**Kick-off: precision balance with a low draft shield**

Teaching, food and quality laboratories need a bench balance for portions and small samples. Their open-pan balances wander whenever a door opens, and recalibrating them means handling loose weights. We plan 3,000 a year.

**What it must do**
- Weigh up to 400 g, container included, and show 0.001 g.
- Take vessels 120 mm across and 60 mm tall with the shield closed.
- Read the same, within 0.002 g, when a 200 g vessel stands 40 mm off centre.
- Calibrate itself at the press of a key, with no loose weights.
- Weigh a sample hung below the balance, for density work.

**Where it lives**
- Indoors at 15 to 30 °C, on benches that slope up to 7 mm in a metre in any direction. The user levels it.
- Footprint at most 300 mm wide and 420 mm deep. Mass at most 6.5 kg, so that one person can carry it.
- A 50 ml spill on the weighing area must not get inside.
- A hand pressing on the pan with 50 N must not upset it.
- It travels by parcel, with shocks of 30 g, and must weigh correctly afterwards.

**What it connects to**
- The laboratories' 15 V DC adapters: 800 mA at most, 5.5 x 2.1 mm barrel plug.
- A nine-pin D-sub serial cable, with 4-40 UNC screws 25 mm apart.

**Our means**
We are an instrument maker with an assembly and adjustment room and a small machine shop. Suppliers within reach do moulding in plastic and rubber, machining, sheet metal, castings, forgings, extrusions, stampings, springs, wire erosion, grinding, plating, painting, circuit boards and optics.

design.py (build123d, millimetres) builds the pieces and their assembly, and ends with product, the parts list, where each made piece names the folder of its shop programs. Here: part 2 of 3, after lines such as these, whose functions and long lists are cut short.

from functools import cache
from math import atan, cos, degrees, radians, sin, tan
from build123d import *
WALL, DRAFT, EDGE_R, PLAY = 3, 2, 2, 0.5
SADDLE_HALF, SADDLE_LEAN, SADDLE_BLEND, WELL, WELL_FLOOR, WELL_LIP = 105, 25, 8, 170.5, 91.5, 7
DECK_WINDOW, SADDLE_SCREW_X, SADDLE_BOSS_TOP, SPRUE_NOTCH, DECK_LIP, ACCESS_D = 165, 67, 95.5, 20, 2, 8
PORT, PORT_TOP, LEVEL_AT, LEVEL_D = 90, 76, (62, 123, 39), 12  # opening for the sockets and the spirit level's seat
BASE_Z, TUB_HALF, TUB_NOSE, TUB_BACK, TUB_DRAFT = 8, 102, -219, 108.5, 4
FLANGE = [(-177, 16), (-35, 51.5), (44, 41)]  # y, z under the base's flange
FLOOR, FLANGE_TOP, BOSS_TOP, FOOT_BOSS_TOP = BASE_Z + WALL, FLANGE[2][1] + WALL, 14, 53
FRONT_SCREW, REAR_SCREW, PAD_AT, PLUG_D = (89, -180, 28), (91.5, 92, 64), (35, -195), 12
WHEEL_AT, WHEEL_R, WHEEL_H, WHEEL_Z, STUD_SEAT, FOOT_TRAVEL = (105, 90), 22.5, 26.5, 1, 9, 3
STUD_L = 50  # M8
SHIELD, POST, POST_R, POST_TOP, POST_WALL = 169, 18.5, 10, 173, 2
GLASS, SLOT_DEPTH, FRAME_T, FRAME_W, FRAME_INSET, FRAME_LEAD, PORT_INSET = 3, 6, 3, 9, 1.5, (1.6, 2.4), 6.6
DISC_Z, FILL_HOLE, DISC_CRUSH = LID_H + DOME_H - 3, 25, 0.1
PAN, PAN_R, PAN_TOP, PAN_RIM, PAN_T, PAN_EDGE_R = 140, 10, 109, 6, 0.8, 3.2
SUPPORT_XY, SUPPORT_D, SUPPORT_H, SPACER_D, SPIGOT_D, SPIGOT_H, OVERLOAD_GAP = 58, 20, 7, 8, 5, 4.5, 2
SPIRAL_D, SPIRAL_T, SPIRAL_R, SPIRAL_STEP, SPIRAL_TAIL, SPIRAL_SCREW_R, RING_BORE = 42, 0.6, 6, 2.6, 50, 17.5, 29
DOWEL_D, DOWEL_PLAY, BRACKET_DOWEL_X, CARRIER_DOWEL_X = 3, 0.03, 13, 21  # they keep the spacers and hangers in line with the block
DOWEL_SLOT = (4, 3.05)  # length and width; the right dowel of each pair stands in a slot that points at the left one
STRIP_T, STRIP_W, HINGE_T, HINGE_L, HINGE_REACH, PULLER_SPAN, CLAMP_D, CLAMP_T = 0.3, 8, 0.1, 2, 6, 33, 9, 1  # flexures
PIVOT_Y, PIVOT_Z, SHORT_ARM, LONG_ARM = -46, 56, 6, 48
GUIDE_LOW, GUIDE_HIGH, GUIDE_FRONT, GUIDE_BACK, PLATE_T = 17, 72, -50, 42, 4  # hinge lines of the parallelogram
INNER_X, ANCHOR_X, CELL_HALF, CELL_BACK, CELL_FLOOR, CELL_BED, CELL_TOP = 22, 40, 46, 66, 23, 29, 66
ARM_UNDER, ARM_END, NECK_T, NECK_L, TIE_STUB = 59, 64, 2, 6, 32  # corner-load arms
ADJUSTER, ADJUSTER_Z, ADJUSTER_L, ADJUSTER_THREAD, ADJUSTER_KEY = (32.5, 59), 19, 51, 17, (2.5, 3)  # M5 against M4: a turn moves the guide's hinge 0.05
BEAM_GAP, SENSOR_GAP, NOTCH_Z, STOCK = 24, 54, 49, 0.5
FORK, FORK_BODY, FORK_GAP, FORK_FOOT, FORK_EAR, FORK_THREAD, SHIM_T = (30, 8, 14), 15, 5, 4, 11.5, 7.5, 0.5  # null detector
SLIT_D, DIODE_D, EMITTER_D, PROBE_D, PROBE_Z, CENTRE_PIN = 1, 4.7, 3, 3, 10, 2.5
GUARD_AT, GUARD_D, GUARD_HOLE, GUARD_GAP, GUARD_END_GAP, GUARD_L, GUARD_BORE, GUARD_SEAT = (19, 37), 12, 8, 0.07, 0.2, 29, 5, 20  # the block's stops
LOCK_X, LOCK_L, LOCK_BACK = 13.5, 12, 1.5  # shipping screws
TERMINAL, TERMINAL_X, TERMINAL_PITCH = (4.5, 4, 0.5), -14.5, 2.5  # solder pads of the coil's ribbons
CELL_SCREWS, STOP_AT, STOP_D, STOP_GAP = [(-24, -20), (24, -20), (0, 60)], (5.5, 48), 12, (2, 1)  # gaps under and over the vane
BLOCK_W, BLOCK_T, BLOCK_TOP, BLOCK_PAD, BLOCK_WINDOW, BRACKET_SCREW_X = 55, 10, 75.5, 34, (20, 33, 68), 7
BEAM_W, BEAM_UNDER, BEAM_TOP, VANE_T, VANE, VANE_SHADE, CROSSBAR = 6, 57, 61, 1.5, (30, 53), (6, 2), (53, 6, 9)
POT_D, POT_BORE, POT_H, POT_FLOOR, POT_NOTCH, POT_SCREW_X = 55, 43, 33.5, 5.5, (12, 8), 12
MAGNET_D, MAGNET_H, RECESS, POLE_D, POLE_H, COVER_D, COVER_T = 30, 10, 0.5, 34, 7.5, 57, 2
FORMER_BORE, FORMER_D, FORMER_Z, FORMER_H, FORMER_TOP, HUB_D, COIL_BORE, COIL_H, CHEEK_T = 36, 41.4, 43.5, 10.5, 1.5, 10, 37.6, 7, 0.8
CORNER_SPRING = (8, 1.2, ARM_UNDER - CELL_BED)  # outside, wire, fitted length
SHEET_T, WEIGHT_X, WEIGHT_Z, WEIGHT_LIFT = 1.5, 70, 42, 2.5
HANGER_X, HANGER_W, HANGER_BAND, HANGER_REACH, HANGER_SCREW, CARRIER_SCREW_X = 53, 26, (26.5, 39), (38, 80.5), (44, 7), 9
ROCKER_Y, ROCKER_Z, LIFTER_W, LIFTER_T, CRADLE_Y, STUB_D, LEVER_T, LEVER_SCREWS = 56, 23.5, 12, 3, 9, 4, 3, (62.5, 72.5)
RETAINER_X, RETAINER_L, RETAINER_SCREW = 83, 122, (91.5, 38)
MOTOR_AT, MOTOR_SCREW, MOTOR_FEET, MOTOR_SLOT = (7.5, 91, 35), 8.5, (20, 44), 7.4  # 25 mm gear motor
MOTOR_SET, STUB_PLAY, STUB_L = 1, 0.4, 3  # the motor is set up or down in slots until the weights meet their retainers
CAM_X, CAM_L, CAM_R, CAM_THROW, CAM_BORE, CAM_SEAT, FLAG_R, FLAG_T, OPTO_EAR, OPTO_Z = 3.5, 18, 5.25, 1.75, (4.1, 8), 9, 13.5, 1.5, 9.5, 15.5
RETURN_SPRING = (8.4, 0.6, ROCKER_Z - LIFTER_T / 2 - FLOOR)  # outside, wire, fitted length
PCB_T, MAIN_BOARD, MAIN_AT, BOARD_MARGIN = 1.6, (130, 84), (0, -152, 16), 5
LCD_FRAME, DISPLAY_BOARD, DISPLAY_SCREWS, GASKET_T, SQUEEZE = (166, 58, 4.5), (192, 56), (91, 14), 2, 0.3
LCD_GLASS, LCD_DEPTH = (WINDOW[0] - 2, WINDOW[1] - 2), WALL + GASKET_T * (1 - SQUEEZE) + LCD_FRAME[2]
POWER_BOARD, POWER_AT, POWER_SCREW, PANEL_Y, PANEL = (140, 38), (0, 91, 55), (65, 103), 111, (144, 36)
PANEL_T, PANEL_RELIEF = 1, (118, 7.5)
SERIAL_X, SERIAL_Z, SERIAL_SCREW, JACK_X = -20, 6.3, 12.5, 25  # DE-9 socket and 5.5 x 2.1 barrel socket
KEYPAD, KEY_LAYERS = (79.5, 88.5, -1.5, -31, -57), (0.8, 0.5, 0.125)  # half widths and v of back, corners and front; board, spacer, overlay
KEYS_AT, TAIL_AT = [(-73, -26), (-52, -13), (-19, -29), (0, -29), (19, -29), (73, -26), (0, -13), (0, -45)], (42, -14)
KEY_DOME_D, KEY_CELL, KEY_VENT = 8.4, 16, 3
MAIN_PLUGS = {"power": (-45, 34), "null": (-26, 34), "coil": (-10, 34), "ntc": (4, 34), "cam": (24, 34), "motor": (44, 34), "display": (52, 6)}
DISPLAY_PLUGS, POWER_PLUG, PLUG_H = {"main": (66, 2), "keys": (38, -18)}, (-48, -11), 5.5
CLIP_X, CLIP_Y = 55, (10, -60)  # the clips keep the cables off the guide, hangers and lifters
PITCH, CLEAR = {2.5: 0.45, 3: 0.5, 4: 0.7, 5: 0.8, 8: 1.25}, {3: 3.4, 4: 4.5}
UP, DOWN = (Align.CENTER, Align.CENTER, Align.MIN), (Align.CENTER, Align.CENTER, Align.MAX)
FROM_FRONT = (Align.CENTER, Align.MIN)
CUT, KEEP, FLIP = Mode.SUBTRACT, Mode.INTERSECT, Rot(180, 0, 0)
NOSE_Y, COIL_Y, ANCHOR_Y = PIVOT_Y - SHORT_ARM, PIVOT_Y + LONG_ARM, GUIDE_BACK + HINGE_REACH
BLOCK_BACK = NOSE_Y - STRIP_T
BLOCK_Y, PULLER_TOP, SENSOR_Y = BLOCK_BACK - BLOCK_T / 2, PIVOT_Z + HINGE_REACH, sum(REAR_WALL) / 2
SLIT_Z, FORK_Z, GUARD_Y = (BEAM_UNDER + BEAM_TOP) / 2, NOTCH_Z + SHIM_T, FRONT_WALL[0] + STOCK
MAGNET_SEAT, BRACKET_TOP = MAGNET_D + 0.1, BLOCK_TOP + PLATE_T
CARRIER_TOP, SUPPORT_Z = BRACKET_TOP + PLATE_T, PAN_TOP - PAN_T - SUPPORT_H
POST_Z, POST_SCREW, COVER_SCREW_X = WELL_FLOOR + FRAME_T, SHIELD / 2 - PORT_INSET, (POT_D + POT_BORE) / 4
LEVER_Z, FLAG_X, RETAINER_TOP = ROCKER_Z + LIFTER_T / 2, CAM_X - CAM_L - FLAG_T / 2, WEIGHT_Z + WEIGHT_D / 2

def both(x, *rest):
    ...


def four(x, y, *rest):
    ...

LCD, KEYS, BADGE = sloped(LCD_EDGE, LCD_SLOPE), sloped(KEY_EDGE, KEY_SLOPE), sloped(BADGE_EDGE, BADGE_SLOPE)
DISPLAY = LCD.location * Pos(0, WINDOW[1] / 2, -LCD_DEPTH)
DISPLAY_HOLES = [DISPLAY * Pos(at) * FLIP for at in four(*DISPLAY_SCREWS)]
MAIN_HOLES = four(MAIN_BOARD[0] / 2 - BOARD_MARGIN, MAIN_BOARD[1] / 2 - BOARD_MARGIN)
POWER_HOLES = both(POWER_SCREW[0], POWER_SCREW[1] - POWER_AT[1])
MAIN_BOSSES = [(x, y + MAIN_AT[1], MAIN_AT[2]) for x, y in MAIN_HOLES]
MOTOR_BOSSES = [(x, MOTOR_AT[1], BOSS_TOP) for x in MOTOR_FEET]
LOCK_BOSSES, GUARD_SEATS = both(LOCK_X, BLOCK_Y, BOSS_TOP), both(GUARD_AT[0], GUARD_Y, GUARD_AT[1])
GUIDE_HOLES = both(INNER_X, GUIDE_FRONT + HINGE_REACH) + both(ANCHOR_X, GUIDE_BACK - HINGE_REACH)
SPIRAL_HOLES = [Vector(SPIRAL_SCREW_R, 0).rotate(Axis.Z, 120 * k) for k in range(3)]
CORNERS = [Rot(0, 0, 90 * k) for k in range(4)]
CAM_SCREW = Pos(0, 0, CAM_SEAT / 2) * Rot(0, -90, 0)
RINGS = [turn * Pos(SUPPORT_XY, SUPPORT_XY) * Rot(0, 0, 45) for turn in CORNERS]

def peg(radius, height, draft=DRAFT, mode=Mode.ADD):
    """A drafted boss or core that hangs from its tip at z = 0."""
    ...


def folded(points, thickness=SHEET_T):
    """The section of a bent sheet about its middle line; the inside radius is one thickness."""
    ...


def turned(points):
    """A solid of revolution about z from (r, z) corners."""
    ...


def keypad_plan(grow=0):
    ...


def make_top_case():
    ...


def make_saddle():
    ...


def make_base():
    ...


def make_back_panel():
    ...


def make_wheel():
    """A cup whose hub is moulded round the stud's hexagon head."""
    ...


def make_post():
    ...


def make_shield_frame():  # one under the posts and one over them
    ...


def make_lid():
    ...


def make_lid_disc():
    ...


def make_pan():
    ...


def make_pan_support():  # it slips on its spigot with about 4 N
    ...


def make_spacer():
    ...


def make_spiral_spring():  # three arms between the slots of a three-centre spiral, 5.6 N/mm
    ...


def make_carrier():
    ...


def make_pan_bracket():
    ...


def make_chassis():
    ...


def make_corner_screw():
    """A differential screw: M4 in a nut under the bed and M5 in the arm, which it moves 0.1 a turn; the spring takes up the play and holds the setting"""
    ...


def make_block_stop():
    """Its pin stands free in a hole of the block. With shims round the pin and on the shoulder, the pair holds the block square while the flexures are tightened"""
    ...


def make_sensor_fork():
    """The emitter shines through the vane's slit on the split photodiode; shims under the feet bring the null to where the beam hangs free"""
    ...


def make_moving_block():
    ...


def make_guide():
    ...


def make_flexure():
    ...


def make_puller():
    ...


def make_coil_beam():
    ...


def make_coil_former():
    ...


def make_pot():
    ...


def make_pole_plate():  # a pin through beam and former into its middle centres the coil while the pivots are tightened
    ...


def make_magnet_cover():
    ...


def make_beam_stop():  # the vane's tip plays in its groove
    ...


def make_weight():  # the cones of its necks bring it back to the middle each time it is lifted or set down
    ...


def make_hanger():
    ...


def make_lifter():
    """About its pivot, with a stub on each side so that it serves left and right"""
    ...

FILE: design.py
def make_lever():
    near, far = LEVER_SCREWS
    with BuildPart() as part:
        with BuildSketch() as plan:
            with Locations((0, far)):
                Rectangle(2 * WEIGHT_X, 9)
            with Locations(both(WEIGHT_X, (near + far) / 2)):
                Rectangle(LIFTER_W, far - near + 9)
            with Locations((CAM_X - 5, far)):
                Rectangle(8, MOTOR_AT[1] + 6 - far, align=FROM_FRONT)
            fillet(plan.vertices(), 1.5)
            with Locations(both(WEIGHT_X, near) + both(WEIGHT_X, far)):
                Circle(1.6, mode=CUT)
        extrude(amount=LEVER_T)
    return part.part


RETAINER_LINE = [(RETAINER_SCREW[0] + 4.5, BOSS_TOP + SHEET_T / 2), (RETAINER_X + SHEET_T / 2, BOSS_TOP + SHEET_T / 2),
                 (RETAINER_X + SHEET_T / 2, RETAINER_TOP + SHEET_T / 2), (WEIGHT_X - 6, RETAINER_TOP + SHEET_T / 2)]


def make_retainer():  # it also carries the lifter's pivot
    with BuildPart() as part:
        with BuildSketch(Plane.XZ):
            add(folded(RETAINER_LINE))
        extrude(amount=RETAINER_L / 2, both=True)
        for side in (-1, 1):
            with Locations((RETAINER_SCREW[0], side * RETAINER_SCREW[1], BOSS_TOP)):
                Hole(CLEAR[3] / 2, 3)
            with Locations(Pos(RETAINER_X, side * ROCKER_Y, ROCKER_Z) * Rot(0, 90, 0)):
                Hole(STUB_D / 2 + 0.15, 3)
    return part.part


MOTOR_LINE = [(MOTOR_FEET[1] + 6, BOSS_TOP + SHEET_T / 2), (MOTOR_AT[0] - SHEET_T / 2, BOSS_TOP + SHEET_T / 2), (MOTOR_AT[0] - SHEET_T / 2, MOTOR_AT[2] + 10)]


def make_motor_bracket():
    with BuildPart() as part:
        with BuildSketch(Plane.XZ.offset(-MOTOR_AT[1])):
            add(folded(MOTOR_LINE))
        extrude(amount=MOTOR_SCREW + 4, both=True)
        with Locations(MOTOR_BOSSES):
            Hole(CLEAR[3] / 2, 3)
        with BuildSketch(Plane(MOTOR_AT, (0, 0, 1), (-1, 0, 0))):
            add(motor_slots())
        extrude(amount=SHEET_T, mode=CUT)
    return part.part


def motor_slots():
    """About the motor's axis, with x upward."""
    with BuildSketch() as slots:
        with Locations((10 - MOTOR_SET, 0)):
            SlotCenterToCenter(20, MOTOR_SLOT)
        with Locations((0, -MOTOR_SCREW), (0, MOTOR_SCREW)):
            SlotCenterToCenter(2 * MOTOR_SET, CLEAR[3])
    return slots.sketch


def cam_moulding():
    """An eccentric with a wide and a narrow flag, held by a set screw on the flat of the motor's 4 mm shaft"""
    with BuildPart() as part:
        with Locations(Pos(-CAM_THROW, 0, 0) * FLIP):
            peg(CAM_R - 0.06, CAM_L + FLAG_T, 0.7)
        with BuildSketch(Plane.XY.offset(CAM_L)):
            Circle(FLAG_R)
            Trapezoid(13, 2 * FLAG_R + 2, 81, rotation=-90, mode=KEEP)
        extrude(amount=FLAG_T)
        with Locations((0, 0, CAM_SEAT)):
            peg(1.6, CAM_SEAT, 1, CUT)
        with Locations(Pos(-CAM_THROW + 0.3, 0, CAM_SEAT) * FLIP):
            peg(3.7, 12, 0.7, CUT)
    return part.part


def make_cam():
    with BuildPart() as part:
        add(cam_moulding())
        Cylinder(CAM_BORE[0] / 2, CAM_BORE[1], align=UP, mode=CUT)  # the shaft's tip bottoms in it
        with Locations(CAM_SCREW):
            Cylinder(1.25, 2 * CAM_R, align=UP, mode=CUT)
    return part.part


def board(size, holes):
    with BuildPart() as part:
        with BuildSketch():
            RectangleRounded(*size, 2)
            with Locations(holes):
                Circle(1.6, mode=CUT)
        extrude(amount=PCB_T)
    return part.part


def make_main_board():
    return board(MAIN_BOARD, MAIN_HOLES)


def make_display_board():
    return board(DISPLAY_BOARD, four(*DISPLAY_SCREWS))


def make_display_gasket():  # it seals the window and presses the LCD on its board
    with BuildPart() as part:
        with BuildSketch():
            RectangleRounded(LCD_FRAME[0] + 1, LCD_FRAME[1] + 1, 2)
            RectangleRounded(LCD_GLASS[0] + PLAY, LCD_GLASS[1] + PLAY, 0.5, mode=CUT)
        extrude(amount=GASKET_T)
    return part.part


def make_power_board():
    return board(POWER_BOARD, POWER_HOLES + [(SERIAL_X + x, POWER_BOARD[1] / 2 - 9.1) for (x,) in both(SERIAL_SCREW)])


def keypad_layer(thickness):
    with BuildPart() as part:
        extrude(keypad_plan(), amount=thickness, dir=(0, 0, 1))
    return part.part


def make_key_board():
    return keypad_layer(KEY_LAYERS[0])

def make_key_spacer():
    """Wide cells let the overlay follow the domes, and channels let the air pass from one to the next"""
    tare, power, left, middle, right, other_tare, far, _ = KEYS_AT
    with BuildPart() as part:
        add(keypad_layer(KEY_LAYERS[1]))
        with BuildSketch():
            with Locations(tare, power, other_tare):
                Circle(KEY_CELL / 2)
            for end in (right, far):
                SlotCenterPoint(middle, end, KEY_CELL)
            for a, b in ((tare, power), (power, left), (right, other_tare)):
                SlotCenterPoint((Vector(a) + Vector(b)) / 2, b, KEY_VENT)
        extrude(amount=KEY_LAYERS[1], mode=CUT)
    return part.part


def make_key_overlay():
    return keypad_layer(KEY_LAYERS[2])


# Bought parts


def tube(outer, bore, length):
    with BuildPart() as part:
        Cylinder(outer / 2, length, align=UP)
        if bore:
            Hole(bore / 2)
    return part.part


def set_screw(size, length):
    return turned([(0, 0), (size / 2, 0), (size / 2, -length), (0, -length)])


def flanged(diameter, length, flange, thickness):
    """A plug, lamp or can that goes in along +z up to its flange."""
    return turned([(0, -thickness), (flange / 2, -thickness), (flange / 2, 0), (diameter / 2, 0), (diameter / 2, length), (0, length)])


def make_nut():
    with BuildPart() as part:
        with BuildSketch():
            RegularPolygon(3.5, 6, major_radius=False)
            Circle(2, mode=CUT)
        extrude(amount=2)
    return part.part


def coiled(outer, wire, length):
    return tube(outer, outer - 2 * wire, length)


def slab(*size):
    with BuildPart() as part:
        Box(*size, align=UP)
    return part.part


def make_winding(outer=FORMER_D - 0.2):
    return tube(outer, COIL_BORE, COIL_H)


@cache
def screw(name):
    """A screw by its standard's name, with the face under its head at z = 0."""
    kind, size = name.split()
    d, length = map(float, size.lstrip("M").split("x"))
    across, high, top = {"ISO4762": (1.5 * d + 1, d, 0.9), "ISO7380": (1.9 * d, 0.55 * d, 0.4), "TAPPING": (5.5, 2.4, 0.65), "ISO4017": (1.5 * d + 1, 0.625 * d + 0.3, 1)}[kind]
    with BuildPart() as part:
        if kind == "ISO4017":
            with BuildSketch():
                RegularPolygon(across / 2, 6, major_radius=False)
            extrude(amount=high)
        else:
            add(turned([(0, 0), (across / 2, 0), (across / 2, high * top**2), (top * across / 2, high), (0, high)]))
        Cylinder(d / 2, length, align=DOWN)
    return part.part


def make_lcd():
    with BuildPart() as part:
        Box(*LCD_FRAME, align=UP)
        Box(*LCD_GLASS, LCD_DEPTH - PLAY, align=UP)
    return part.part


def make_serial_socket():
    """DE-9 to IEC 60807-3, with its flange's face at z = 0."""
    with BuildPart() as part:
        Box(30.8, 2 * SERIAL_Z, 12, align=DOWN)
        with BuildSketch() as shell:
            Trapezoid(18.4, 9, 80, rotation=180)
            fillet(shell.vertices(), 2.5)
            offset(amount=-0.4, mode=CUT)
        extrude(amount=6)
        with Locations([(2.77 * (k - (n - 1) / 2), y) for n, y in ((5, 1.42), (4, -1.42)) for k in range(n)]):
            Cylinder(0.5, 5, align=UP)
        with Locations(both(SERIAL_SCREW, 0, 0)):
            Hole(1.5, 6)
    return part.part


def make_jack_screw():  # its socket takes the 4-40 UNC screws of a D-sub plug
    with BuildPart() as part:
        with BuildSketch():
            RegularPolygon(2.5, 6, major_radius=False)
            Circle(1.4, mode=CUT)
        extrude(amount=5)
        Cylinder(1.5, 5, align=DOWN)
    return part.part


def make_key_dome():
    r, top = KEY_DOME_D / 2, KEY_LAYERS[1]
    return turned([(r - 0.4, 0), (r, 0), (r, 0.1), (1.5, top), (0, top), (0, top - 0.1), (1.5, top - 0.1)])


def make_motor():
    with BuildPart() as part:
        Cylinder(12.5, 21, align=DOWN)
        Cylinder(12.2, 50, align=DOWN)
        Cylinder(3.5, 2.5, align=UP)
        Hole(2.05, 3)
        with Locations((0, -MOTOR_SCREW), (0, MOTOR_SCREW)):
            Hole(1.5, 5)
    return part.part


def make_motor_shaft():
    with BuildPart() as part:
        with Locations((0, 0, -3)):
            Cylinder(2, 15, align=UP)
        with Locations((-2.5, 0, 3)):
            Box(2, 4, 9, align=UP, mode=CUT)
    return part.part


def make_opto():
    with BuildPart() as part:
        Box(24.5, 6.3, 3, align=UP)
        Box(12, 6.3, 11, align=UP)
        with Locations((0, 0, 3)):
            Box(3.2, 7, 9, align=UP, mode=CUT)
        with Locations(both(OPTO_EAR, 0)):
            Hole(1.65)
    return part.part


def make_cable_clip():
    with BuildPart() as part:
        Box(12, 10, 11, align=UP)
        with Locations((0, 0, 1.5)):
            Box(10, 10, 8.5, align=UP, mode=CUT)
            Box(1, 10, 10, align=UP, mode=CUT)
    return part.part


def copies(name, last, first=1):
    return [f"{name}-{k}" for k in range(first, last + 1)]


def put(names, way=(0, 0, 1), travel=120):
    return {"put": [names] if isinstance(names, str) else names, "from": way, "travel": travel}


def group(name, first, *steps):
    return {"group": name, "steps": [{"put": first if isinstance(first, list) else [first]}, *steps]}


def made(material, finish, **more):
    return {"material": material, "finish": finish, **more}


def thread(male, size, at, start, end):
    return {"male": male, "d": size, "pitch": PITCH[size], "from": (*at, start), "to": (*at, end)}


def m3(male, *places):
    return [thread(male, 3, at, 0, -5) for at in places]


def cable(d, colour, *points):
    return {"d": d, "finish": colour + " plastic", "through": [p if isinstance(p, list) else ["frame", p] for p in points]}


def pad(pin, end, bow=0):
    """A pad of the fixed (end 1) or the moving (-1) coil terminal, or a point of the ribbon between them."""
    return (TERMINAL_X + pin * TERMINAL_PITCH / 2, PIVOT_Y - TERMINAL[2] - bow, PIVOT_Z + end * HINGE_REACH)


def to_main(plug, lane, start, pin=0):
    """Forward along the floor beside the cell, and over into a plug of the main board."""
    x, y, z = Vector(MAIN_AT) + Vector(*MAIN_PLUGS[plug], PCB_T + PLUG_H) + Vector(pin, 0)
    return [*[(lane, at, FLOOR + 7) for at in (start, start - 8, *[y for y in CLIP_Y if y < start - 8], -70)], ((lane + x) / 2, -86, z - 3), (x, y + 20, z + 1), (x, y + 6, z + 7), (x, y, z)]


if __name__ == "__main__":
    FRONT, REAR, RIGHT, LEFT, BELOW = (0, -1, 0), (0, 1, 0), (1, 0, 0), (-1, 0, 0), (0, 0, -1)
    FACING, SIDES, ALONG_X = Rot(90, 0, 0), [Rot(0, 0, 0), Rot(0, 0, 180)], Rot(0, -90, 0)
    POT = Pos(0, COIL_Y, CELL_BED)
    MAGNET, COVER = POT * Pos(0, 0, POT_FLOOR - RECESS), POT * Pos(0, 0, POT_H)
    HINGES = both(INNER_X, GUIDE_FRONT) + both(ANCHOR_X, GUIDE_BACK)
    GUIDE_FACES = [Pos(0, 0, GUIDE_HIGH), Pos(0, 0, GUIDE_LOW) * Rot(0, 180, 0)]
    GUIDE_FLEXURES = [face * Pos(at) for face in GUIDE_FACES for at in HINGES]
    PIVOTS = [Pos(at) * FACING for at in both(INNER_X, PIVOT_Y, PIVOT_Z)]
    GUIDE_ENDS = [face * Pos(*at, STRIP_T) for face in GUIDE_FACES for at in GUIDE_HOLES + both(INNER_X, GUIDE_FRONT - HINGE_REACH) + both(ANCHOR_X, ANCHOR_Y)]
    PIVOT_ENDS = [at * Pos(0, end * HINGE_REACH, STRIP_T) for end in (1, -1) for at in PIVOTS]
    PULLER_ENDS = [Pos(0, BLOCK_BACK, PULLER_TOP) * FACING, Pos(0, NOSE_Y, PULLER_TOP - PULLER_SPAN) * FACING * FLIP]
    ON_CLAMP, EYE = Pos(0, 0, CLAMP_T), Pos(0, SENSOR_Y, SLIT_Z)
    SPRINGS = [ring * Pos(0, 0, CARRIER_TOP) for ring in RINGS]
    MOTOR, LEVEL = Pos(MOTOR_AT) * ALONG_X, Pos(LEVEL_AT) * Pos(0, 0, -5)
    CAM = MOTOR * Pos(0, 0, MOTOR_AT[0] - CAM_X)
    SERIAL = Pos(SERIAL_X, PANEL_Y - PANEL_T, POWER_AT[2] + PCB_T + SERIAL_Z) * Rot(0, 0, 180) * FACING
    TAIL = [(KEYS.location * Pos(*TAIL_AT, -5)).position, Vector(41, -168, 34), Vector(39, -142, 35), (DISPLAY * Pos(*DISPLAY_PLUGS["keys"], -5)).position]
    KEYPAD_AT = [KEYS.location * Pos(0, 0, -sum(KEY_LAYERS[k:])) for k in range(3)]
    SPRING_AT, FEET = (WEIGHT_X, LEVER_SCREWS[1], FLOOR), both(*WHEEL_AT)
    PANE = (SHIELD - 2 * (POST - SLOT_DEPTH + PLAY), GLASS, POST_TOP - POST_Z - PLAY)
    wheel, post, frame, spiral, spacer, support = make_wheel(), make_post(), make_shield_frame(), make_spiral_spring(), make_spacer(), make_pan_support()
    guide, flexure, hanger, weight, lifter, retainer, opto = make_guide(), make_flexure(), make_hanger(), make_weight(), make_lifter(), make_retainer(), make_opto()
    clamp, corner_screw, block_stop = tube(CLAMP_D, 3.2, CLAMP_T), make_corner_screw(), make_block_stop()
    # All are austenitic, so that the magnet does not pull on those that move
    SCREWS = {"Foot stud": f"ISO4017 M8x{STUD_L}", "Case screw": "ISO4762 M4x10", "Saddle screw": "ISO7380 M4x12", "Cell screw": "ISO4762 M4x8", "Pot screw": "ISO4762 M4x10",
              "Stop screw": "ISO4762 M4x20", "Guard screw": "ISO4762 M4x35", "Guide screw": "ISO4762 M3x6", "Pivot screw": "ISO4762 M3x6", "Puller screw": "ISO4762 M3x6", "Fork screw": "ISO4762 M3x10",
              "Coil screw": "ISO4762 M3x8", "Cover screw": "ISO4762 M3x8", "Sensor screw": "ISO4762 M3x8", "Bracket screw": "ISO4762 M4x10", "Carrier screw": "ISO7380 M4x8",
              "Hanger screw": "ISO4762 M3x6", "Spiral screw": "ISO7380 M3x5", "Spacer screw": "ISO7380 M3x6", "Lever screw": "TAPPING 2.9x9.5", "Retainer screw": "ISO4762 M3x6",
              "Motor screw": "ISO7380 M3x6", "Board screw": "ISO4762 M3x6", "Panel screw": "ISO4762 M3x20", "Post screw": "TAPPING 2.9x13"}
    bolt = {name: screw(size) for name, size in SCREWS.items()}

    assembly = Compound(children=[
        Pos() * make_base(),  # Base-1
        Pos() * make_top_case(),  # Top case-1
        Pos() * make_saddle(),  # Saddle-1
        Pos() * make_back_panel(),  # Back panel-1
        LEVEL * tube(LEVEL_D, 0, 6),  # Spirit level-1
        *[Pos(at) * turned([(0, 0), (10, 0), (8.4, -BASE_Z), (0, -BASE_Z)]) for at in both(*PAD_AT, BASE_Z)],  # Front pad
        Pos(0, BLOCK_Y, BASE_Z) * flanged(PLUG_D, 4, PLUG_D + 4, 1),  # Blanking plug-1
        *[Pos(at) * FLIP * flanged(ACCESS_D, WALL, ACCESS_D + 4, 1) for at in both(*ADJUSTER, WELL_FLOOR)],  # Access plug
        *[Pos(x, y, GUIDE_LOW - LOCK_BACK - LOCK_L) * FLIP * set_screw(4, LOCK_L) for x, y, _ in LOCK_BOSSES],  # Shipping screw
        *[Pos(x, y, BASE_Z) * FLIP * make_nut() for x, y, _ in LOCK_BOSSES],  # Shipping nut
        *[Pos(at) * wheel for at in FEET],  # Levelling wheel
        *[Pos(*at, STUD_SEAT) * FLIP * bolt["Foot stud"] for at in FEET],  # Foot stud
        *[Pos(*at, WHEEL_Z) * turned([(0, 0), (14, 0), (13.8, -WHEEL_Z), (0, -WHEEL_Z)]) for at in FEET],  # Rear pad
        *[Pos(x, y, z - WALL) * FLIP * bolt["Case screw"] for x, y, z in both(*FRONT_SCREW) + both(*REAR_SCREW)],  # Case screw
        *[Pos(at) * bolt["Saddle screw"] for at in both(SADDLE_SCREW_X, 0, SADDLE_BOSS_TOP)],  # Saddle screw
        *[turn * Pos(0, 0, POST_Z) * post for turn in CORNERS],  # Post
        *[turn * Pos(0, SHIELD / 2 - POST_WALL - (GLASS + PLAY) / 2, POST_Z) * slab(*PANE) for turn in CORNERS],  # Pane
        *[Pos(0, 0, z) * frame for z in (WELL_FLOOR, POST_TOP)],  # Shield frame
        *[Pos(*at, z) * turn * bolt["Post screw"] for z, turn in ((WELL_FLOOR, FLIP), (POST_TOP + FRAME_T, Rot())) for at in four(POST_SCREW, POST_SCREW)],  # Post screw
        Pos(0, 0, POST_TOP) * make_lid(),  # Lid-1
        Pos(0, 0, POST_TOP + DISC_Z) * make_lid_disc(),  # Lid disc-1
        Pos(0, 0, PAN_TOP) * make_pan(),  # Pan-1
        *[ring * Pos(0, 0, SUPPORT_Z) * support for ring in RINGS],  # Pan support
        *[at * Pos(0, 0, SPIRAL_T) * spacer for at in SPRINGS],  # Spacer
        *[at * spiral for at in SPRINGS],  # Spiral spring
        *[at * FLIP * bolt["Spacer screw"] for at in SPRINGS],  # Spacer screw
        *[at * Pos(hole) * Pos(0, 0, SPIRAL_T) * bolt["Spiral screw"] for at in SPRINGS for hole in SPIRAL_HOLES],  # Spiral screw
        Pos(0, 0, BRACKET_TOP) * make_carrier(),  # Carrier-1
        *[Pos(at) * bolt["Carrier screw"] for at in both(CARRIER_SCREW_X, 0, CARRIER_TOP)],  # Carrier screw
        Pos(0, 0, BLOCK_TOP) * make_pan_bracket(),  # Pan bracket-1
        *[Pos(at) * bolt["Bracket screw"] for at in both(BRACKET_SCREW_X, BLOCK_Y, BRACKET_TOP)],  # Bracket screw
        *[Pos(at) * tube(DOWEL_D, 0, 2 * PLATE_T) for at in both(BRACKET_DOWEL_X, BLOCK_Y, BLOCK_TOP - PLATE_T) + both(CARRIER_DOWEL_X, 0, BLOCK_TOP)],  # Dowel
        Pos() * make_chassis(),  # Chassis-1
        *[Pos(*at, CELL_FLOOR - WALL) * FLIP * bolt["Cell screw"] for at in CELL_SCREWS],  # Cell screw
        *[Pos(at) * corner_screw for at in both(*ADJUSTER, ADJUSTER_Z)],  # Corner screw
        *[Pos(at) * FLIP * make_nut() for at in both(*ADJUSTER, CELL_FLOOR)],  # Corner nut
        *[Pos(at) * coiled(*CORNER_SPRING) for at in both(*ADJUSTER, CELL_BED)],  # Corner spring
        *[Pos(at) * FACING * block_stop for at in GUARD_SEATS],  # Block stop
        *[Pos(at) * FACING * Pos(0, 0, GUARD_L) * bolt["Guard screw"] for at in GUARD_SEATS],  # Guard screw
        Pos() * make_moving_block(),  # Moving block-1
        *[face * Pos(0, 0, -PLATE_T) * guide for face in GUIDE_FACES],  # Guide
        *[at * flexure for at in GUIDE_FLEXURES + PIVOTS],  # Flexure
        *[at * clamp for at in GUIDE_ENDS + PIVOT_ENDS + PULLER_ENDS],  # Clamp washer
        *[at * ON_CLAMP * bolt["Guide screw"] for at in GUIDE_ENDS],  # Guide screw
        *[at * ON_CLAMP * bolt["Pivot screw"] for at in PIVOT_ENDS],  # Pivot screw
        Pos(0, NOSE_Y, PULLER_TOP - PULLER_SPAN / 2) * FACING * make_puller(),  # Puller-1
        *[at * ON_CLAMP * bolt["Puller screw"] for at in PULLER_ENDS],  # Puller screw
        *[Pos(TERMINAL_X, PIVOT_Y, PIVOT_Z + end * HINGE_REACH) * FACING * slab(*TERMINAL) for end in (1, -1)],  # Coil terminal
        Pos() * make_coil_beam(),  # Coil beam-1
        Pos(0, COIL_Y, FORMER_Z) * make_coil_former(),  # Coil former-1
        Pos(0, COIL_Y, FORMER_Z + CHEEK_T) * make_winding(),  # Coil-1
        Pos(0, COIL_Y, BEAM_TOP) * bolt["Coil screw"],  # Coil screw-1
        POT * make_pot(),  # Pot-1
        *[Pos(at) * FLIP * bolt["Pot screw"] for at in both(POT_SCREW_X, COIL_Y, CELL_FLOOR)],  # Pot screw
        MAGNET * tube(MAGNET_D, 0, MAGNET_H),  # Magnet-1
        MAGNET * Pos(0, 0, MAGNET_H - RECESS) * make_pole_plate(),  # Pole plate-1
        COVER * make_magnet_cover(),  # Magnet cover-1
        POT * Pos(MAGNET_D, 0, PROBE_Z) * ALONG_X * tube(PROBE_D, 0, MAGNET_D / 2),  # Thermistor-1
        *[COVER * Pos(at) * bolt["Cover screw"] for at in both(COVER_SCREW_X, 0, COVER_T)],  # Cover screw
        Pos(*STOP_AT, CELL_BED) * make_beam_stop(),  # Beam stop-1
        Pos(*STOP_AT, GUIDE_LOW) * FLIP * bolt["Stop screw"],  # Stop screw-1
        Pos(0, SENSOR_Y, FORK_Z) * make_sensor_fork(),  # Sensor fork-1

        *[Pos(at) * tube(6, 3.1, SHIM_T) for at in both(FORK_EAR, SENSOR_Y, NOTCH_Z)],  # Fork shim
        *[Pos(at) * bolt["Fork screw"] for at in both(FORK_EAR, SENSOR_Y, FORK_Z + FORK_FOOT)],  # Fork screw
        EYE * Pos(-FORK_BODY / 2, 0) * ALONG_X * FLIP * flanged(DIODE_D, 5, 5.4, 0.5),  # Null sensor-1
        EYE * Pos(FORK_BODY / 2, 0) * ALONG_X * flanged(EMITTER_D, 4.2, 3.8, 1),  # Emitter-1
        Pos(FLAG_X, MOTOR_AT[1], OPTO_Z) * opto,  # Cam sensor-1
        *[Pos(FLAG_X + x, MOTOR_AT[1], OPTO_Z + 3) * bolt["Sensor screw"] for x in (-OPTO_EAR, OPTO_EAR)],  # Sensor screw
        *[side * hanger for side in SIDES],  # Hanger
        *[Pos(at) * bolt["Hanger screw"] for at in four(*HANGER_SCREW, BRACKET_TOP + SHEET_T)],  # Hanger screw
        *[side * Pos(WEIGHT_X, 0, WEIGHT_Z) * FACING * weight for side in SIDES],  # Weight
        *[Pos(side * WEIGHT_X, ROCKER_Y, ROCKER_Z) * lifter for side in (1, -1)],  # Lifter
        Pos(0, 0, LEVER_Z) * make_lever(),  # Lever-1
        *[Pos(at) * bolt["Lever screw"] for y in LEVER_SCREWS for at in both(WEIGHT_X, y, LEVER_Z + LEVER_T)],  # Lever screw
        Pos(SPRING_AT) * coiled(*RETURN_SPRING),  # Return spring-1
        *[side * retainer for side in SIDES],  # Retainer
        *[Pos(at) * bolt["Retainer screw"] for at in four(*RETAINER_SCREW, BOSS_TOP + SHEET_T)],  # Retainer screw
        Pos() * make_motor_bracket(),  # Motor bracket-1
        MOTOR * make_motor(),  # Gear motor-1
        MOTOR * make_motor_shaft(),  # Motor shaft-1
        *[Pos(at) * Pos(0, 0, SHEET_T) * bolt["Motor screw"] for at in MOTOR_BOSSES],  # Motor screw
        *[MOTOR * Pos(0, y, SHEET_T) * bolt["Motor screw"] for y in (-MOTOR_SCREW, MOTOR_SCREW)],  # Motor screw
        CAM * make_cam(),  # Cam-1
        CAM * CAM_SCREW * Pos(0, 0, 6.5) * set_screw(2.5, 5),  # Set screw-1
        Pos(MAIN_AT) * make_main_board(),  # Main board-1
        *[Pos(at) * Pos(0, 0, PCB_T) * bolt["Board screw"] for at in MAIN_BOSSES],  # Board screw
        DISPLAY * Pos(0, 0, -PCB_T) * make_display_board(),  # Display board-1
        *[at * Pos(0, 0, PCB_T) * bolt["Board screw"] for at in DISPLAY_HOLES],  # Board screw
        DISPLAY * make_lcd(),  # LCD-1
        DISPLAY * Pos(0, 0, LCD_FRAME[2]) * make_display_gasket(),  # Display gasket-1
        *[Pos(x, y, FLOOR) * make_cable_clip() for y in CLIP_Y for (x,) in both(CLIP_X)],  # Cable clip
        Pos(POWER_AT) * make_power_board(),  # Power board-1
        SERIAL * make_serial_socket(),  # Serial socket-1
        *[SERIAL * Pos(at) * make_jack_screw() for at in both(SERIAL_SCREW, 0, PANEL_T)],  # Jack screw
        *[Pos(at) * tube(6, 3.2, POWER_AT[2] - FLANGE_TOP - 1) for at in both(*POWER_SCREW, FLANGE_TOP + 1)],  # Board spacer
        *[Pos(at) * bolt["Panel screw"] for at in both(*POWER_SCREW, POWER_AT[2] + PCB_T)],  # Panel screw
        KEYPAD_AT[0] * make_key_board(),  # Key board-1
        KEYPAD_AT[1] * make_key_spacer(),  # Key spacer-1
        *[KEYPAD_AT[1] * Pos(at) * make_key_dome() for at in KEYS_AT],  # Key dome
        KEYPAD_AT[2] * make_key_overlay(),  # Key overlay-1
    ])

    PAINT, PALE, BARE, ZINC, STEEL = "#cfe3d2 paint", "#cfe3d2 plastic", "aluminium", "zinc steel", "stainless steel"
    MADE = {"Base": made("aluminium A380", PAINT), "Top case": made("aluminium A380", PAINT), "Saddle": made("aluminium A380", PAINT), "Back panel": made("stainless steel 304", STEEL),
            "Levelling wheel": made("ABS", "#0b4a6e plastic"), "Post": made("ABS", PALE), "Shield frame": made("ABS", PALE), "Lid": made("ABS", PALE), "Lid disc": made("ABS", "#6a8f88 plastic"),
            # The pan is polished, not plated, and its supports are of a conductive grade that drains static
            "Pan": made("stainless steel 304", "chrome"), "Pan support": made("rubber NBR", "black rubber"), "Spacer": made("brass C360", "brass"),
            "Spiral spring": made("stainless spring steel 301", STEEL, flexible=True), "Carrier": made("aluminium 5052-H32", BARE), "Pan bracket": made("aluminium 5052-H32", BARE),
            "Chassis": made("aluminium 6061-T6", BARE, threads=[thread(False, 5, at, ARM_UNDER, CELL_TOP) for at in both(*ADJUSTER)]),
            "Corner screw": made("brass C360", "brass", threads=[thread(True, 4, (0, 0), 0, ADJUSTER_THREAD), thread(True, 5, (0, 0), ADJUSTER_L, ADJUSTER_L - ADJUSTER_THREAD)]),
            "Block stop": made("brass C360", "brass"), "Sensor fork": made("aluminium 6061-T6", BARE),
            "Corner spring": made("stainless steel 304", STEEL), "Moving block": made("aluminium 6061-T6", BARE),
            "Guide": made("aluminium 5052-H32", BARE), "Flexure": made("phosphor bronze", "phosphor bronze", flexible=True), "Puller": made("phosphor bronze", "phosphor bronze", flexible=True),
            "Coil beam": made("aluminium A380", BARE), "Coil former": made("aluminium 6061-T6", BARE), "Pot": made("free-cutting steel 11SMnPb30", "nickel"),
            "Pole plate": made("free-cutting steel 11SMnPb30", "nickel"), "Magnet cover": made("steel DC01", "nickel"), "Beam stop": made("brass C360", "brass"),
            "Hanger": made("aluminium 5052-H32", BARE), "Weight": made("stainless steel 316", STEEL), "Lifter": made("acetal (POM)", "black plastic"), "Lever": made("steel DC01", ZINC),
            "Return spring": made("stainless steel 304", STEEL), "Retainer": made("steel DC01", ZINC), "Motor bracket": made("steel DC01", ZINC), "Cam": made("acetal (POM)", "black plastic"),
            **{name + " board": made("FR4", "green plastic") for name in ("Main", "Display", "Power", "Key")},
            "Display gasket": made("foam", "black rubber"), "Key spacer": made("PET", "white plastic"), "Key overlay": made("PET", "#dcefd8 plastic")}
    GEAR_MOTOR = "gear motor 25 mm, 12 V 1 W, 15 rpm, 4 mm D shaft"
    BOUGHT = {"Spirit level": {"bought": "circular spirit level 12 x 6", "finish": "#c8e650 plastic", "grams": 1}, "Front pad": {"bought": "FOOT 20x8"}, "Rear pad": {"bought": "FOOT 28x1"},
              **{name: {"bought": f"ribbed blanking plug, {d} mm", "material": "rubber", "finish": "black rubber", "grams": 0.5} for name, d in (("Blanking plug", PLUG_D), ("Access plug", ACCESS_D))},
              # The shipping screws are drawn backed off; run in, they hold the block up against its stops, for assembly and transport.
              # A thick washer presses each flexure's end flat over its whole width, up to the edge of its seat, and keeps the turning head off it
              **{name: {"bought": size, "material": "stainless steel 316", "finish": STEEL} for name, size in (
                  ("Shipping screw", f"ISO4026 M4x{LOCK_L}"), ("Shipping nut", "ISO4035 M4"), ("Corner nut", "ISO4035 M4"), ("Dowel", f"ISO2338 {DOWEL_D}x{2 * PLATE_T}"), ("Fork shim", "shim ring DIN 988, 3 x 6 x 0.5"),
                  ("Clamp washer", f"heavy washer DIN 7349, 3.2 x {CLAMP_D} x {CLAMP_T}"))},
              "Pane": {"bought": f"float glass {PANE[0]:g} x {PANE[2]:g} x {GLASS}, +0/-0.3, edges ground", "material": "glass", "finish": "clear"},
              "Coil": {"bought": "enamelled copper wire 0.12, self-bonding, 550 turns, 103 ohm", "material": "copper", "finish": "copper", "grams": 7},
              "Magnet": {"bought": "samarium-cobalt disc magnet 30 x 10, +0/-0.05, magnetised after fitting", "finish": "nickel", "grams": 59},
              "Thermistor": {"bought": "NTC thermistor 10k, epoxy probe 3 x 15, with leads", "finish": "black plastic", "grams": 0.3},
              "Null sensor": {"bought": "split photodiode (bi-cell) in a TO-46 can, common cathode", "finish": "nickel", "grams": 0.3},
              "Emitter": {"bought": "infrared LED 3 mm, 880 nm, 20 mA", "finish": "clear", "grams": 0.1},
              "Coil terminal": {"bought": "bondable solder terminal 4.5 x 4, two pads on glass epoxy", "material": "FR4", "finish": "green plastic", "grams": 0.02},
              "Cam sensor": {"bought": "slotted optical sensor 5 V with leads, 3.2 mm slot, beam 8 over its base", "finish": "black plastic", "grams": 2},
              "Gear motor": {"bought": GEAR_MOTOR, "finish": ZINC, "grams": 85, "threads": m3(False, (0, -MOTOR_SCREW), (0, MOTOR_SCREW))}, "Motor shaft": {"bought": GEAR_MOTOR, "finish": "steel", "grams": 2},
              "LCD": {"bought": "LCD module 166 x 58 with I2C driver and blue LED backlight, 5 V 0.3 W", "finish": "#4a86f7 plastic", "grams": 70},
              "Serial socket": {"bought": "DE-9 connector, right angle, for boards", "finish": "tin", "grams": 8, "threads": m3(False, *both(SERIAL_SCREW, 0))},
              "Jack screw": {"bought": "D-sub jack screw, 4-40 UNC socket, M3 stud", "material": "brass", "finish": "nickel", "threads": m3(True, (0, 0))},
              "Set screw": {"bought": "ISO4026 M2.5x5"}, "Cable clip": {"bought": "self-adhesive cable clip 12 x 10", "material": "PA6", "finish": "white plastic"},
              "Board spacer": {"bought": "nylon spacer 6 x 3.2 x 10", "material": "PA6", "finish": "white plastic"},
              "Key dome": {"bought": "snap dome 8.4 mm, 2 N, self-adhesive", "material": "stainless steel 304", "finish": STEEL, "grams": 0.03}}

    # The block meets its own stops on the way up, before the puller is pushed; on the way down the vane lands first, and they take the overload
    BEAM_SWING = (-degrees(GUARD_GAP / SHORT_ARM), degrees(STOP_GAP[1] / (VANE[1] - PIVOT_Y)))
    GUIDE_RATIO, ROCKER_SWING = SHORT_ARM / (GUIDE_BACK - GUIDE_FRONT), degrees(2 * CAM_THROW / (MOTOR_AT[1] - ROCKER_Y))
    FOOT_OUT, FOOT_TURNS = 360 * (FLANGE[2][1] - STUD_SEAT - STUD_L) / PITCH[8], 360 * FOOT_TRAVEL / PITCH[8]

    def hinge(name, on, y, z, ratio, **more):
        return {"name": name, "type": "hinge", "on": on, "moves": name, "at": (0, y, z), "axis": RIGHT, "range": sorted(ratio * end for end in BEAM_SWING), **more}

    def ends(last, first):
        """The washers and screws of some flexure ends."""
        screws = copies("Guide screw", 16) + copies("Pivot screw", 4) + copies("Puller screw", 2)
        return copies("Clamp washer", last, first), screws[first - 1:last]

    def clamped(last, first, way=(0, 0, 1)):
        return [put(names, way) for names in ends(last, first)]

    def riding(*runs):
        return [name for run in runs for names in ends(*run) for name in names]

    def dowelled(x, y):
        """A plate is measured from its underside, its dowel's hole and its slot, whose flanks are held close."""
        flanks = [(x, y + side * DOWEL_SLOT[1] / 2, PLATE_T / 2) for side in (-1, 1)]
        return {"datums": [(0, y, 0), (-x, y, PLATE_T / 2), flanks[0]], "features": [{"at": at, "place": 0.02} for at in flanks]}

    product = {
        "name": "Precision balance", "yearly": 3000,
        "pieces": {**{name: {"folder": name.lower().replace(" ", "_"), **piece} for name, piece in MADE.items()}, **BOUGHT, **{name: {"bought": size, "material": "stainless steel 316", "finish": STEEL} for name, size in SCREWS.items()}},
        # Each flexure and spiral spring is screwed to two bodies and listed with one; keys, which flex 0.4, and the corner and shipping screws, set once, stay with the frame
        "bodies": {"frame": [], "lid": ["Lid-1", "Lid disc-1"],
                   "beam": ["Coil beam-1", "Coil former-1", "Coil-1", "Coil screw-1", "Coil terminal-2", *copies("Flexure", 10, 9), *riding((21, 19))],
                   "puller": ["Puller-1"],
                   "upper guide": ["Guide-1", *copies("Flexure", 4), *riding((4, 1))], "lower guide": ["Guide-2", *copies("Flexure", 8, 5), *riding((12, 9))],
                   "block": ["Moving block-1", *riding((6, 5), (14, 13), (22, 22)), *copies("Dowel", 4), "Pan bracket-1", *copies("Bracket screw", 2), "Carrier-1",
                             *copies("Carrier screw", 2), *copies("Hanger", 2), *copies("Hanger screw", 4), *copies("Spiral screw", 12), *copies("Spiral spring", 4)],
                   "pan": ["Pan-1", *copies("Pan support", 4), *copies("Spacer", 4), *copies("Spacer screw", 4)],
                   "cam": ["Cam-1", "Motor shaft-1", "Set screw-1"], "rocker": ["Lever-1", *copies("Lifter", 2), *copies("Lever screw", 4)],
                   **{f"weight {k}": [f"Weight-{k}"] for k in (1, 2)}, **{f"foot {k}": [f"Levelling wheel-{k}", f"Foot stud-{k}", f"Rear pad-{k}"] for k in (1, 2)}},
        # Each corner nut is run up until its arm is level, then fixed to the bed with wicking adhesive, clear of the thread.
        # The coil is wound on its former and baked solid; the LCD is soldered at its pins and held down by the gasket
        "joins": [["Spirit level-1", "Top case-1", "glue"], ["Blanking plug-1", "Base-1", "press"], ["Shield frame-1", "Saddle-1", "rests"], ["Lid disc-1", "Lid-1", "press"],
                  *[[plug, "Saddle-1", "press"] for plug in copies("Access plug", 2)], *[[f"Dowel-{k}", "Moving block-1" if k < 3 else "Pan bracket-1", "press"] for k in range(1, 5)],
                  ["Null sensor-1", "Sensor fork-1", "glue"], ["Emitter-1", "Sensor fork-1", "glue"], ["Thermistor-1", "Pot-1", "glue"],
                  ["Coil terminal-1", "Chassis-1", "glue"], ["Coil terminal-2", "Coil beam-1", "glue"], *[[dome, "Key board-1", "glue"] for dome in copies("Key dome", 8)],
                  *[[nut, "Chassis-1", "glue"] for nut in copies("Corner nut", 2)], ["Magnet-1", "Pot-1", "glue"], ["Pole plate-1", "Magnet-1", "glue"], ["Coil-1", "Coil former-1", "linked"],
                  *[[part, board, "solder"] for part, board in (("LCD-1", "Display board-1"), ("Serial socket-1", "Power board-1"))],
                  *[[clip, "Base-1", "glue"] for clip in copies("Cable clip", 4)], ["Key board-1", "Top case-1", "glue"], ["Key spacer-1", "Key board-1", "glue"], ["Key overlay-1", "Key spacer-1", "glue"],
                  *[join for k in (1, 2) for join in ([f"Front pad-{k}", "Base-1", "glue"], [f"Levelling wheel-{k}", f"Foot stud-{k}", "overmould"], [f"Rear pad-{k}", f"Levelling wheel-{k}", "glue"])],
                  *[join for k in range(1, 5) for join in ([f"Pan support-{k}", f"Spacer-{k}", "press"], ["Pan-1", f"Pan support-{k}", "rests"])]],
        "joints": [{"name": "lid", "type": "slide", "on": "frame", "moves": "lid", "at": (0, 0, POST_TOP), "axis": (0, 0, 1), "range": (0, 70), "loose": True},
                   # Each hinge names one of its pair of flexures; the coil's force holds the beam against the load
                   hinge("beam", "frame", PIVOT_Y, PIVOT_Z, 1, flexes="Flexure-9", holds_by="load"),
                   hinge("puller", "beam", NOSE_Y, PIVOT_Z, -1, flexes="Puller-1"),
                   hinge("upper guide", "frame", GUIDE_BACK, GUIDE_HIGH, GUIDE_RATIO, flexes="Flexure-3"),
                   hinge("lower guide", "frame", GUIDE_BACK, GUIDE_LOW, GUIDE_RATIO, flexes="Flexure-7"),
                   hinge("block", "upper guide", GUIDE_FRONT, GUIDE_HIGH, -GUIDE_RATIO, flexes="Flexure-1"),
                   # The spiral springs are the pan's only guide; 0 is their free shape, 0.1 above where the empty pan rests
                   {"name": "pan", "type": "slide", "on": "block", "moves": "pan", "at": (0, 0, CARRIER_TOP), "axis": (0, 0, 1), "range": (-OVERLOAD_GAP, 0), "holds_by": "load"},
                   # The cam stops at dead centre, where the lever cannot turn it
                   {"name": "cam", "type": "hinge", "on": "frame", "moves": "cam", "at": MOTOR_AT, "axis": RIGHT},
                   {**hinge("rocker", "frame", ROCKER_Y, ROCKER_Z, 0), "range": (0, ROCKER_SWING)},
                   # The weights lie loose in vees, and the retainers keep them from lifting out
                   *[{"name": f"weight {k}", "type": "slide", "on": "frame", "moves": f"weight {k}", "at": (x, 0, WEIGHT_Z), "axis": (0, 0, 1), "range": (-WEIGHT_LIFT, 0), "lifts_off": True}
                     for k, x in ((1, WEIGHT_X), (2, -WEIGHT_X))],
                   # The foot stays on the bench and raises the balance; 3 up and 6 down keep the whole thread engaged
                   *[{"name": f"foot {k}", "type": "screw", "on": "frame", "moves": f"foot {k}", "at": (*at, FLANGE_TOP), "axis": (0, 0, 1), "pitch": PITCH[8],
                      "range": (FOOT_OUT, FOOT_TURNS), "comes_out": True, "lifted": True} for k, at in enumerate(FEET, 1)]],
        "loops": [{"between": ["lower guide", "block"], "at": (0, GUIDE_FRONT, GUIDE_LOW), "axis": RIGHT},
                  {"between": ["puller", "block"], "at": (0, NOSE_Y, PULLER_TOP - PULLER_SPAN + HINGE_REACH), "axis": RIGHT}],
        "stops": [{"joint": "pan", "at": -OVERLOAD_GAP, "between": ["Pan support-1", "Saddle-1"]},
                  {"joint": "beam", "at": BEAM_SWING[0], "between": ["Moving block-1", "Block stop-1"]}, {"joint": "beam", "at": BEAM_SWING[1], "between": ["Coil beam-1", "Beam stop-1"]},
                  *[{"joint": f"weight {k}", "at": at, "between": [f"Weight-{k}", f"{stop}-{k}"]} for k in (1, 2) for at, stop in ((0, "Retainer"), (-WEIGHT_LIFT, "Hanger"))],
                  *[{"joint": f"foot {k}", "at": FOOT_TURNS, "between": [f"Levelling wheel-{k}", "Base-1"]} for k in (1, 2)]],
        "bends": [["Puller-1", "Coil beam-1"], ["Puller-1", "Moving block-1"]],
        "followers": [{"joint": "rocker", "between": ["Lever-1", "Cam-1"], "toward": 1},
                      *[{"joint": f"weight {k}", "between": [f"Weight-{k}", f"Lifter-{k}"], "toward": -1} for k in (1, 2)]],

        "springs": [{"copy": "Return spring-1", "from": ["frame", SPRING_AT], "to": ["rocker", (*SPRING_AT[:2], LEVER_Z - LIFTER_T)]},
                    *[{"copy": f"Spiral spring-{k}", "from": ["block", (at * Pos(SPIRAL_HOLES[0])).position], "to": ["pan", at.position]} for k, at in enumerate(SPRINGS, 1)],
                    *[{"copy": f"Flexure-{k}", "from": ["frame", (x, PIVOT_Y, PULLER_TOP)], "to": ["beam", (x, PIVOT_Y, PIVOT_Z - HINGE_REACH)]} for k, (x,) in enumerate(both(INNER_X), 9)]],
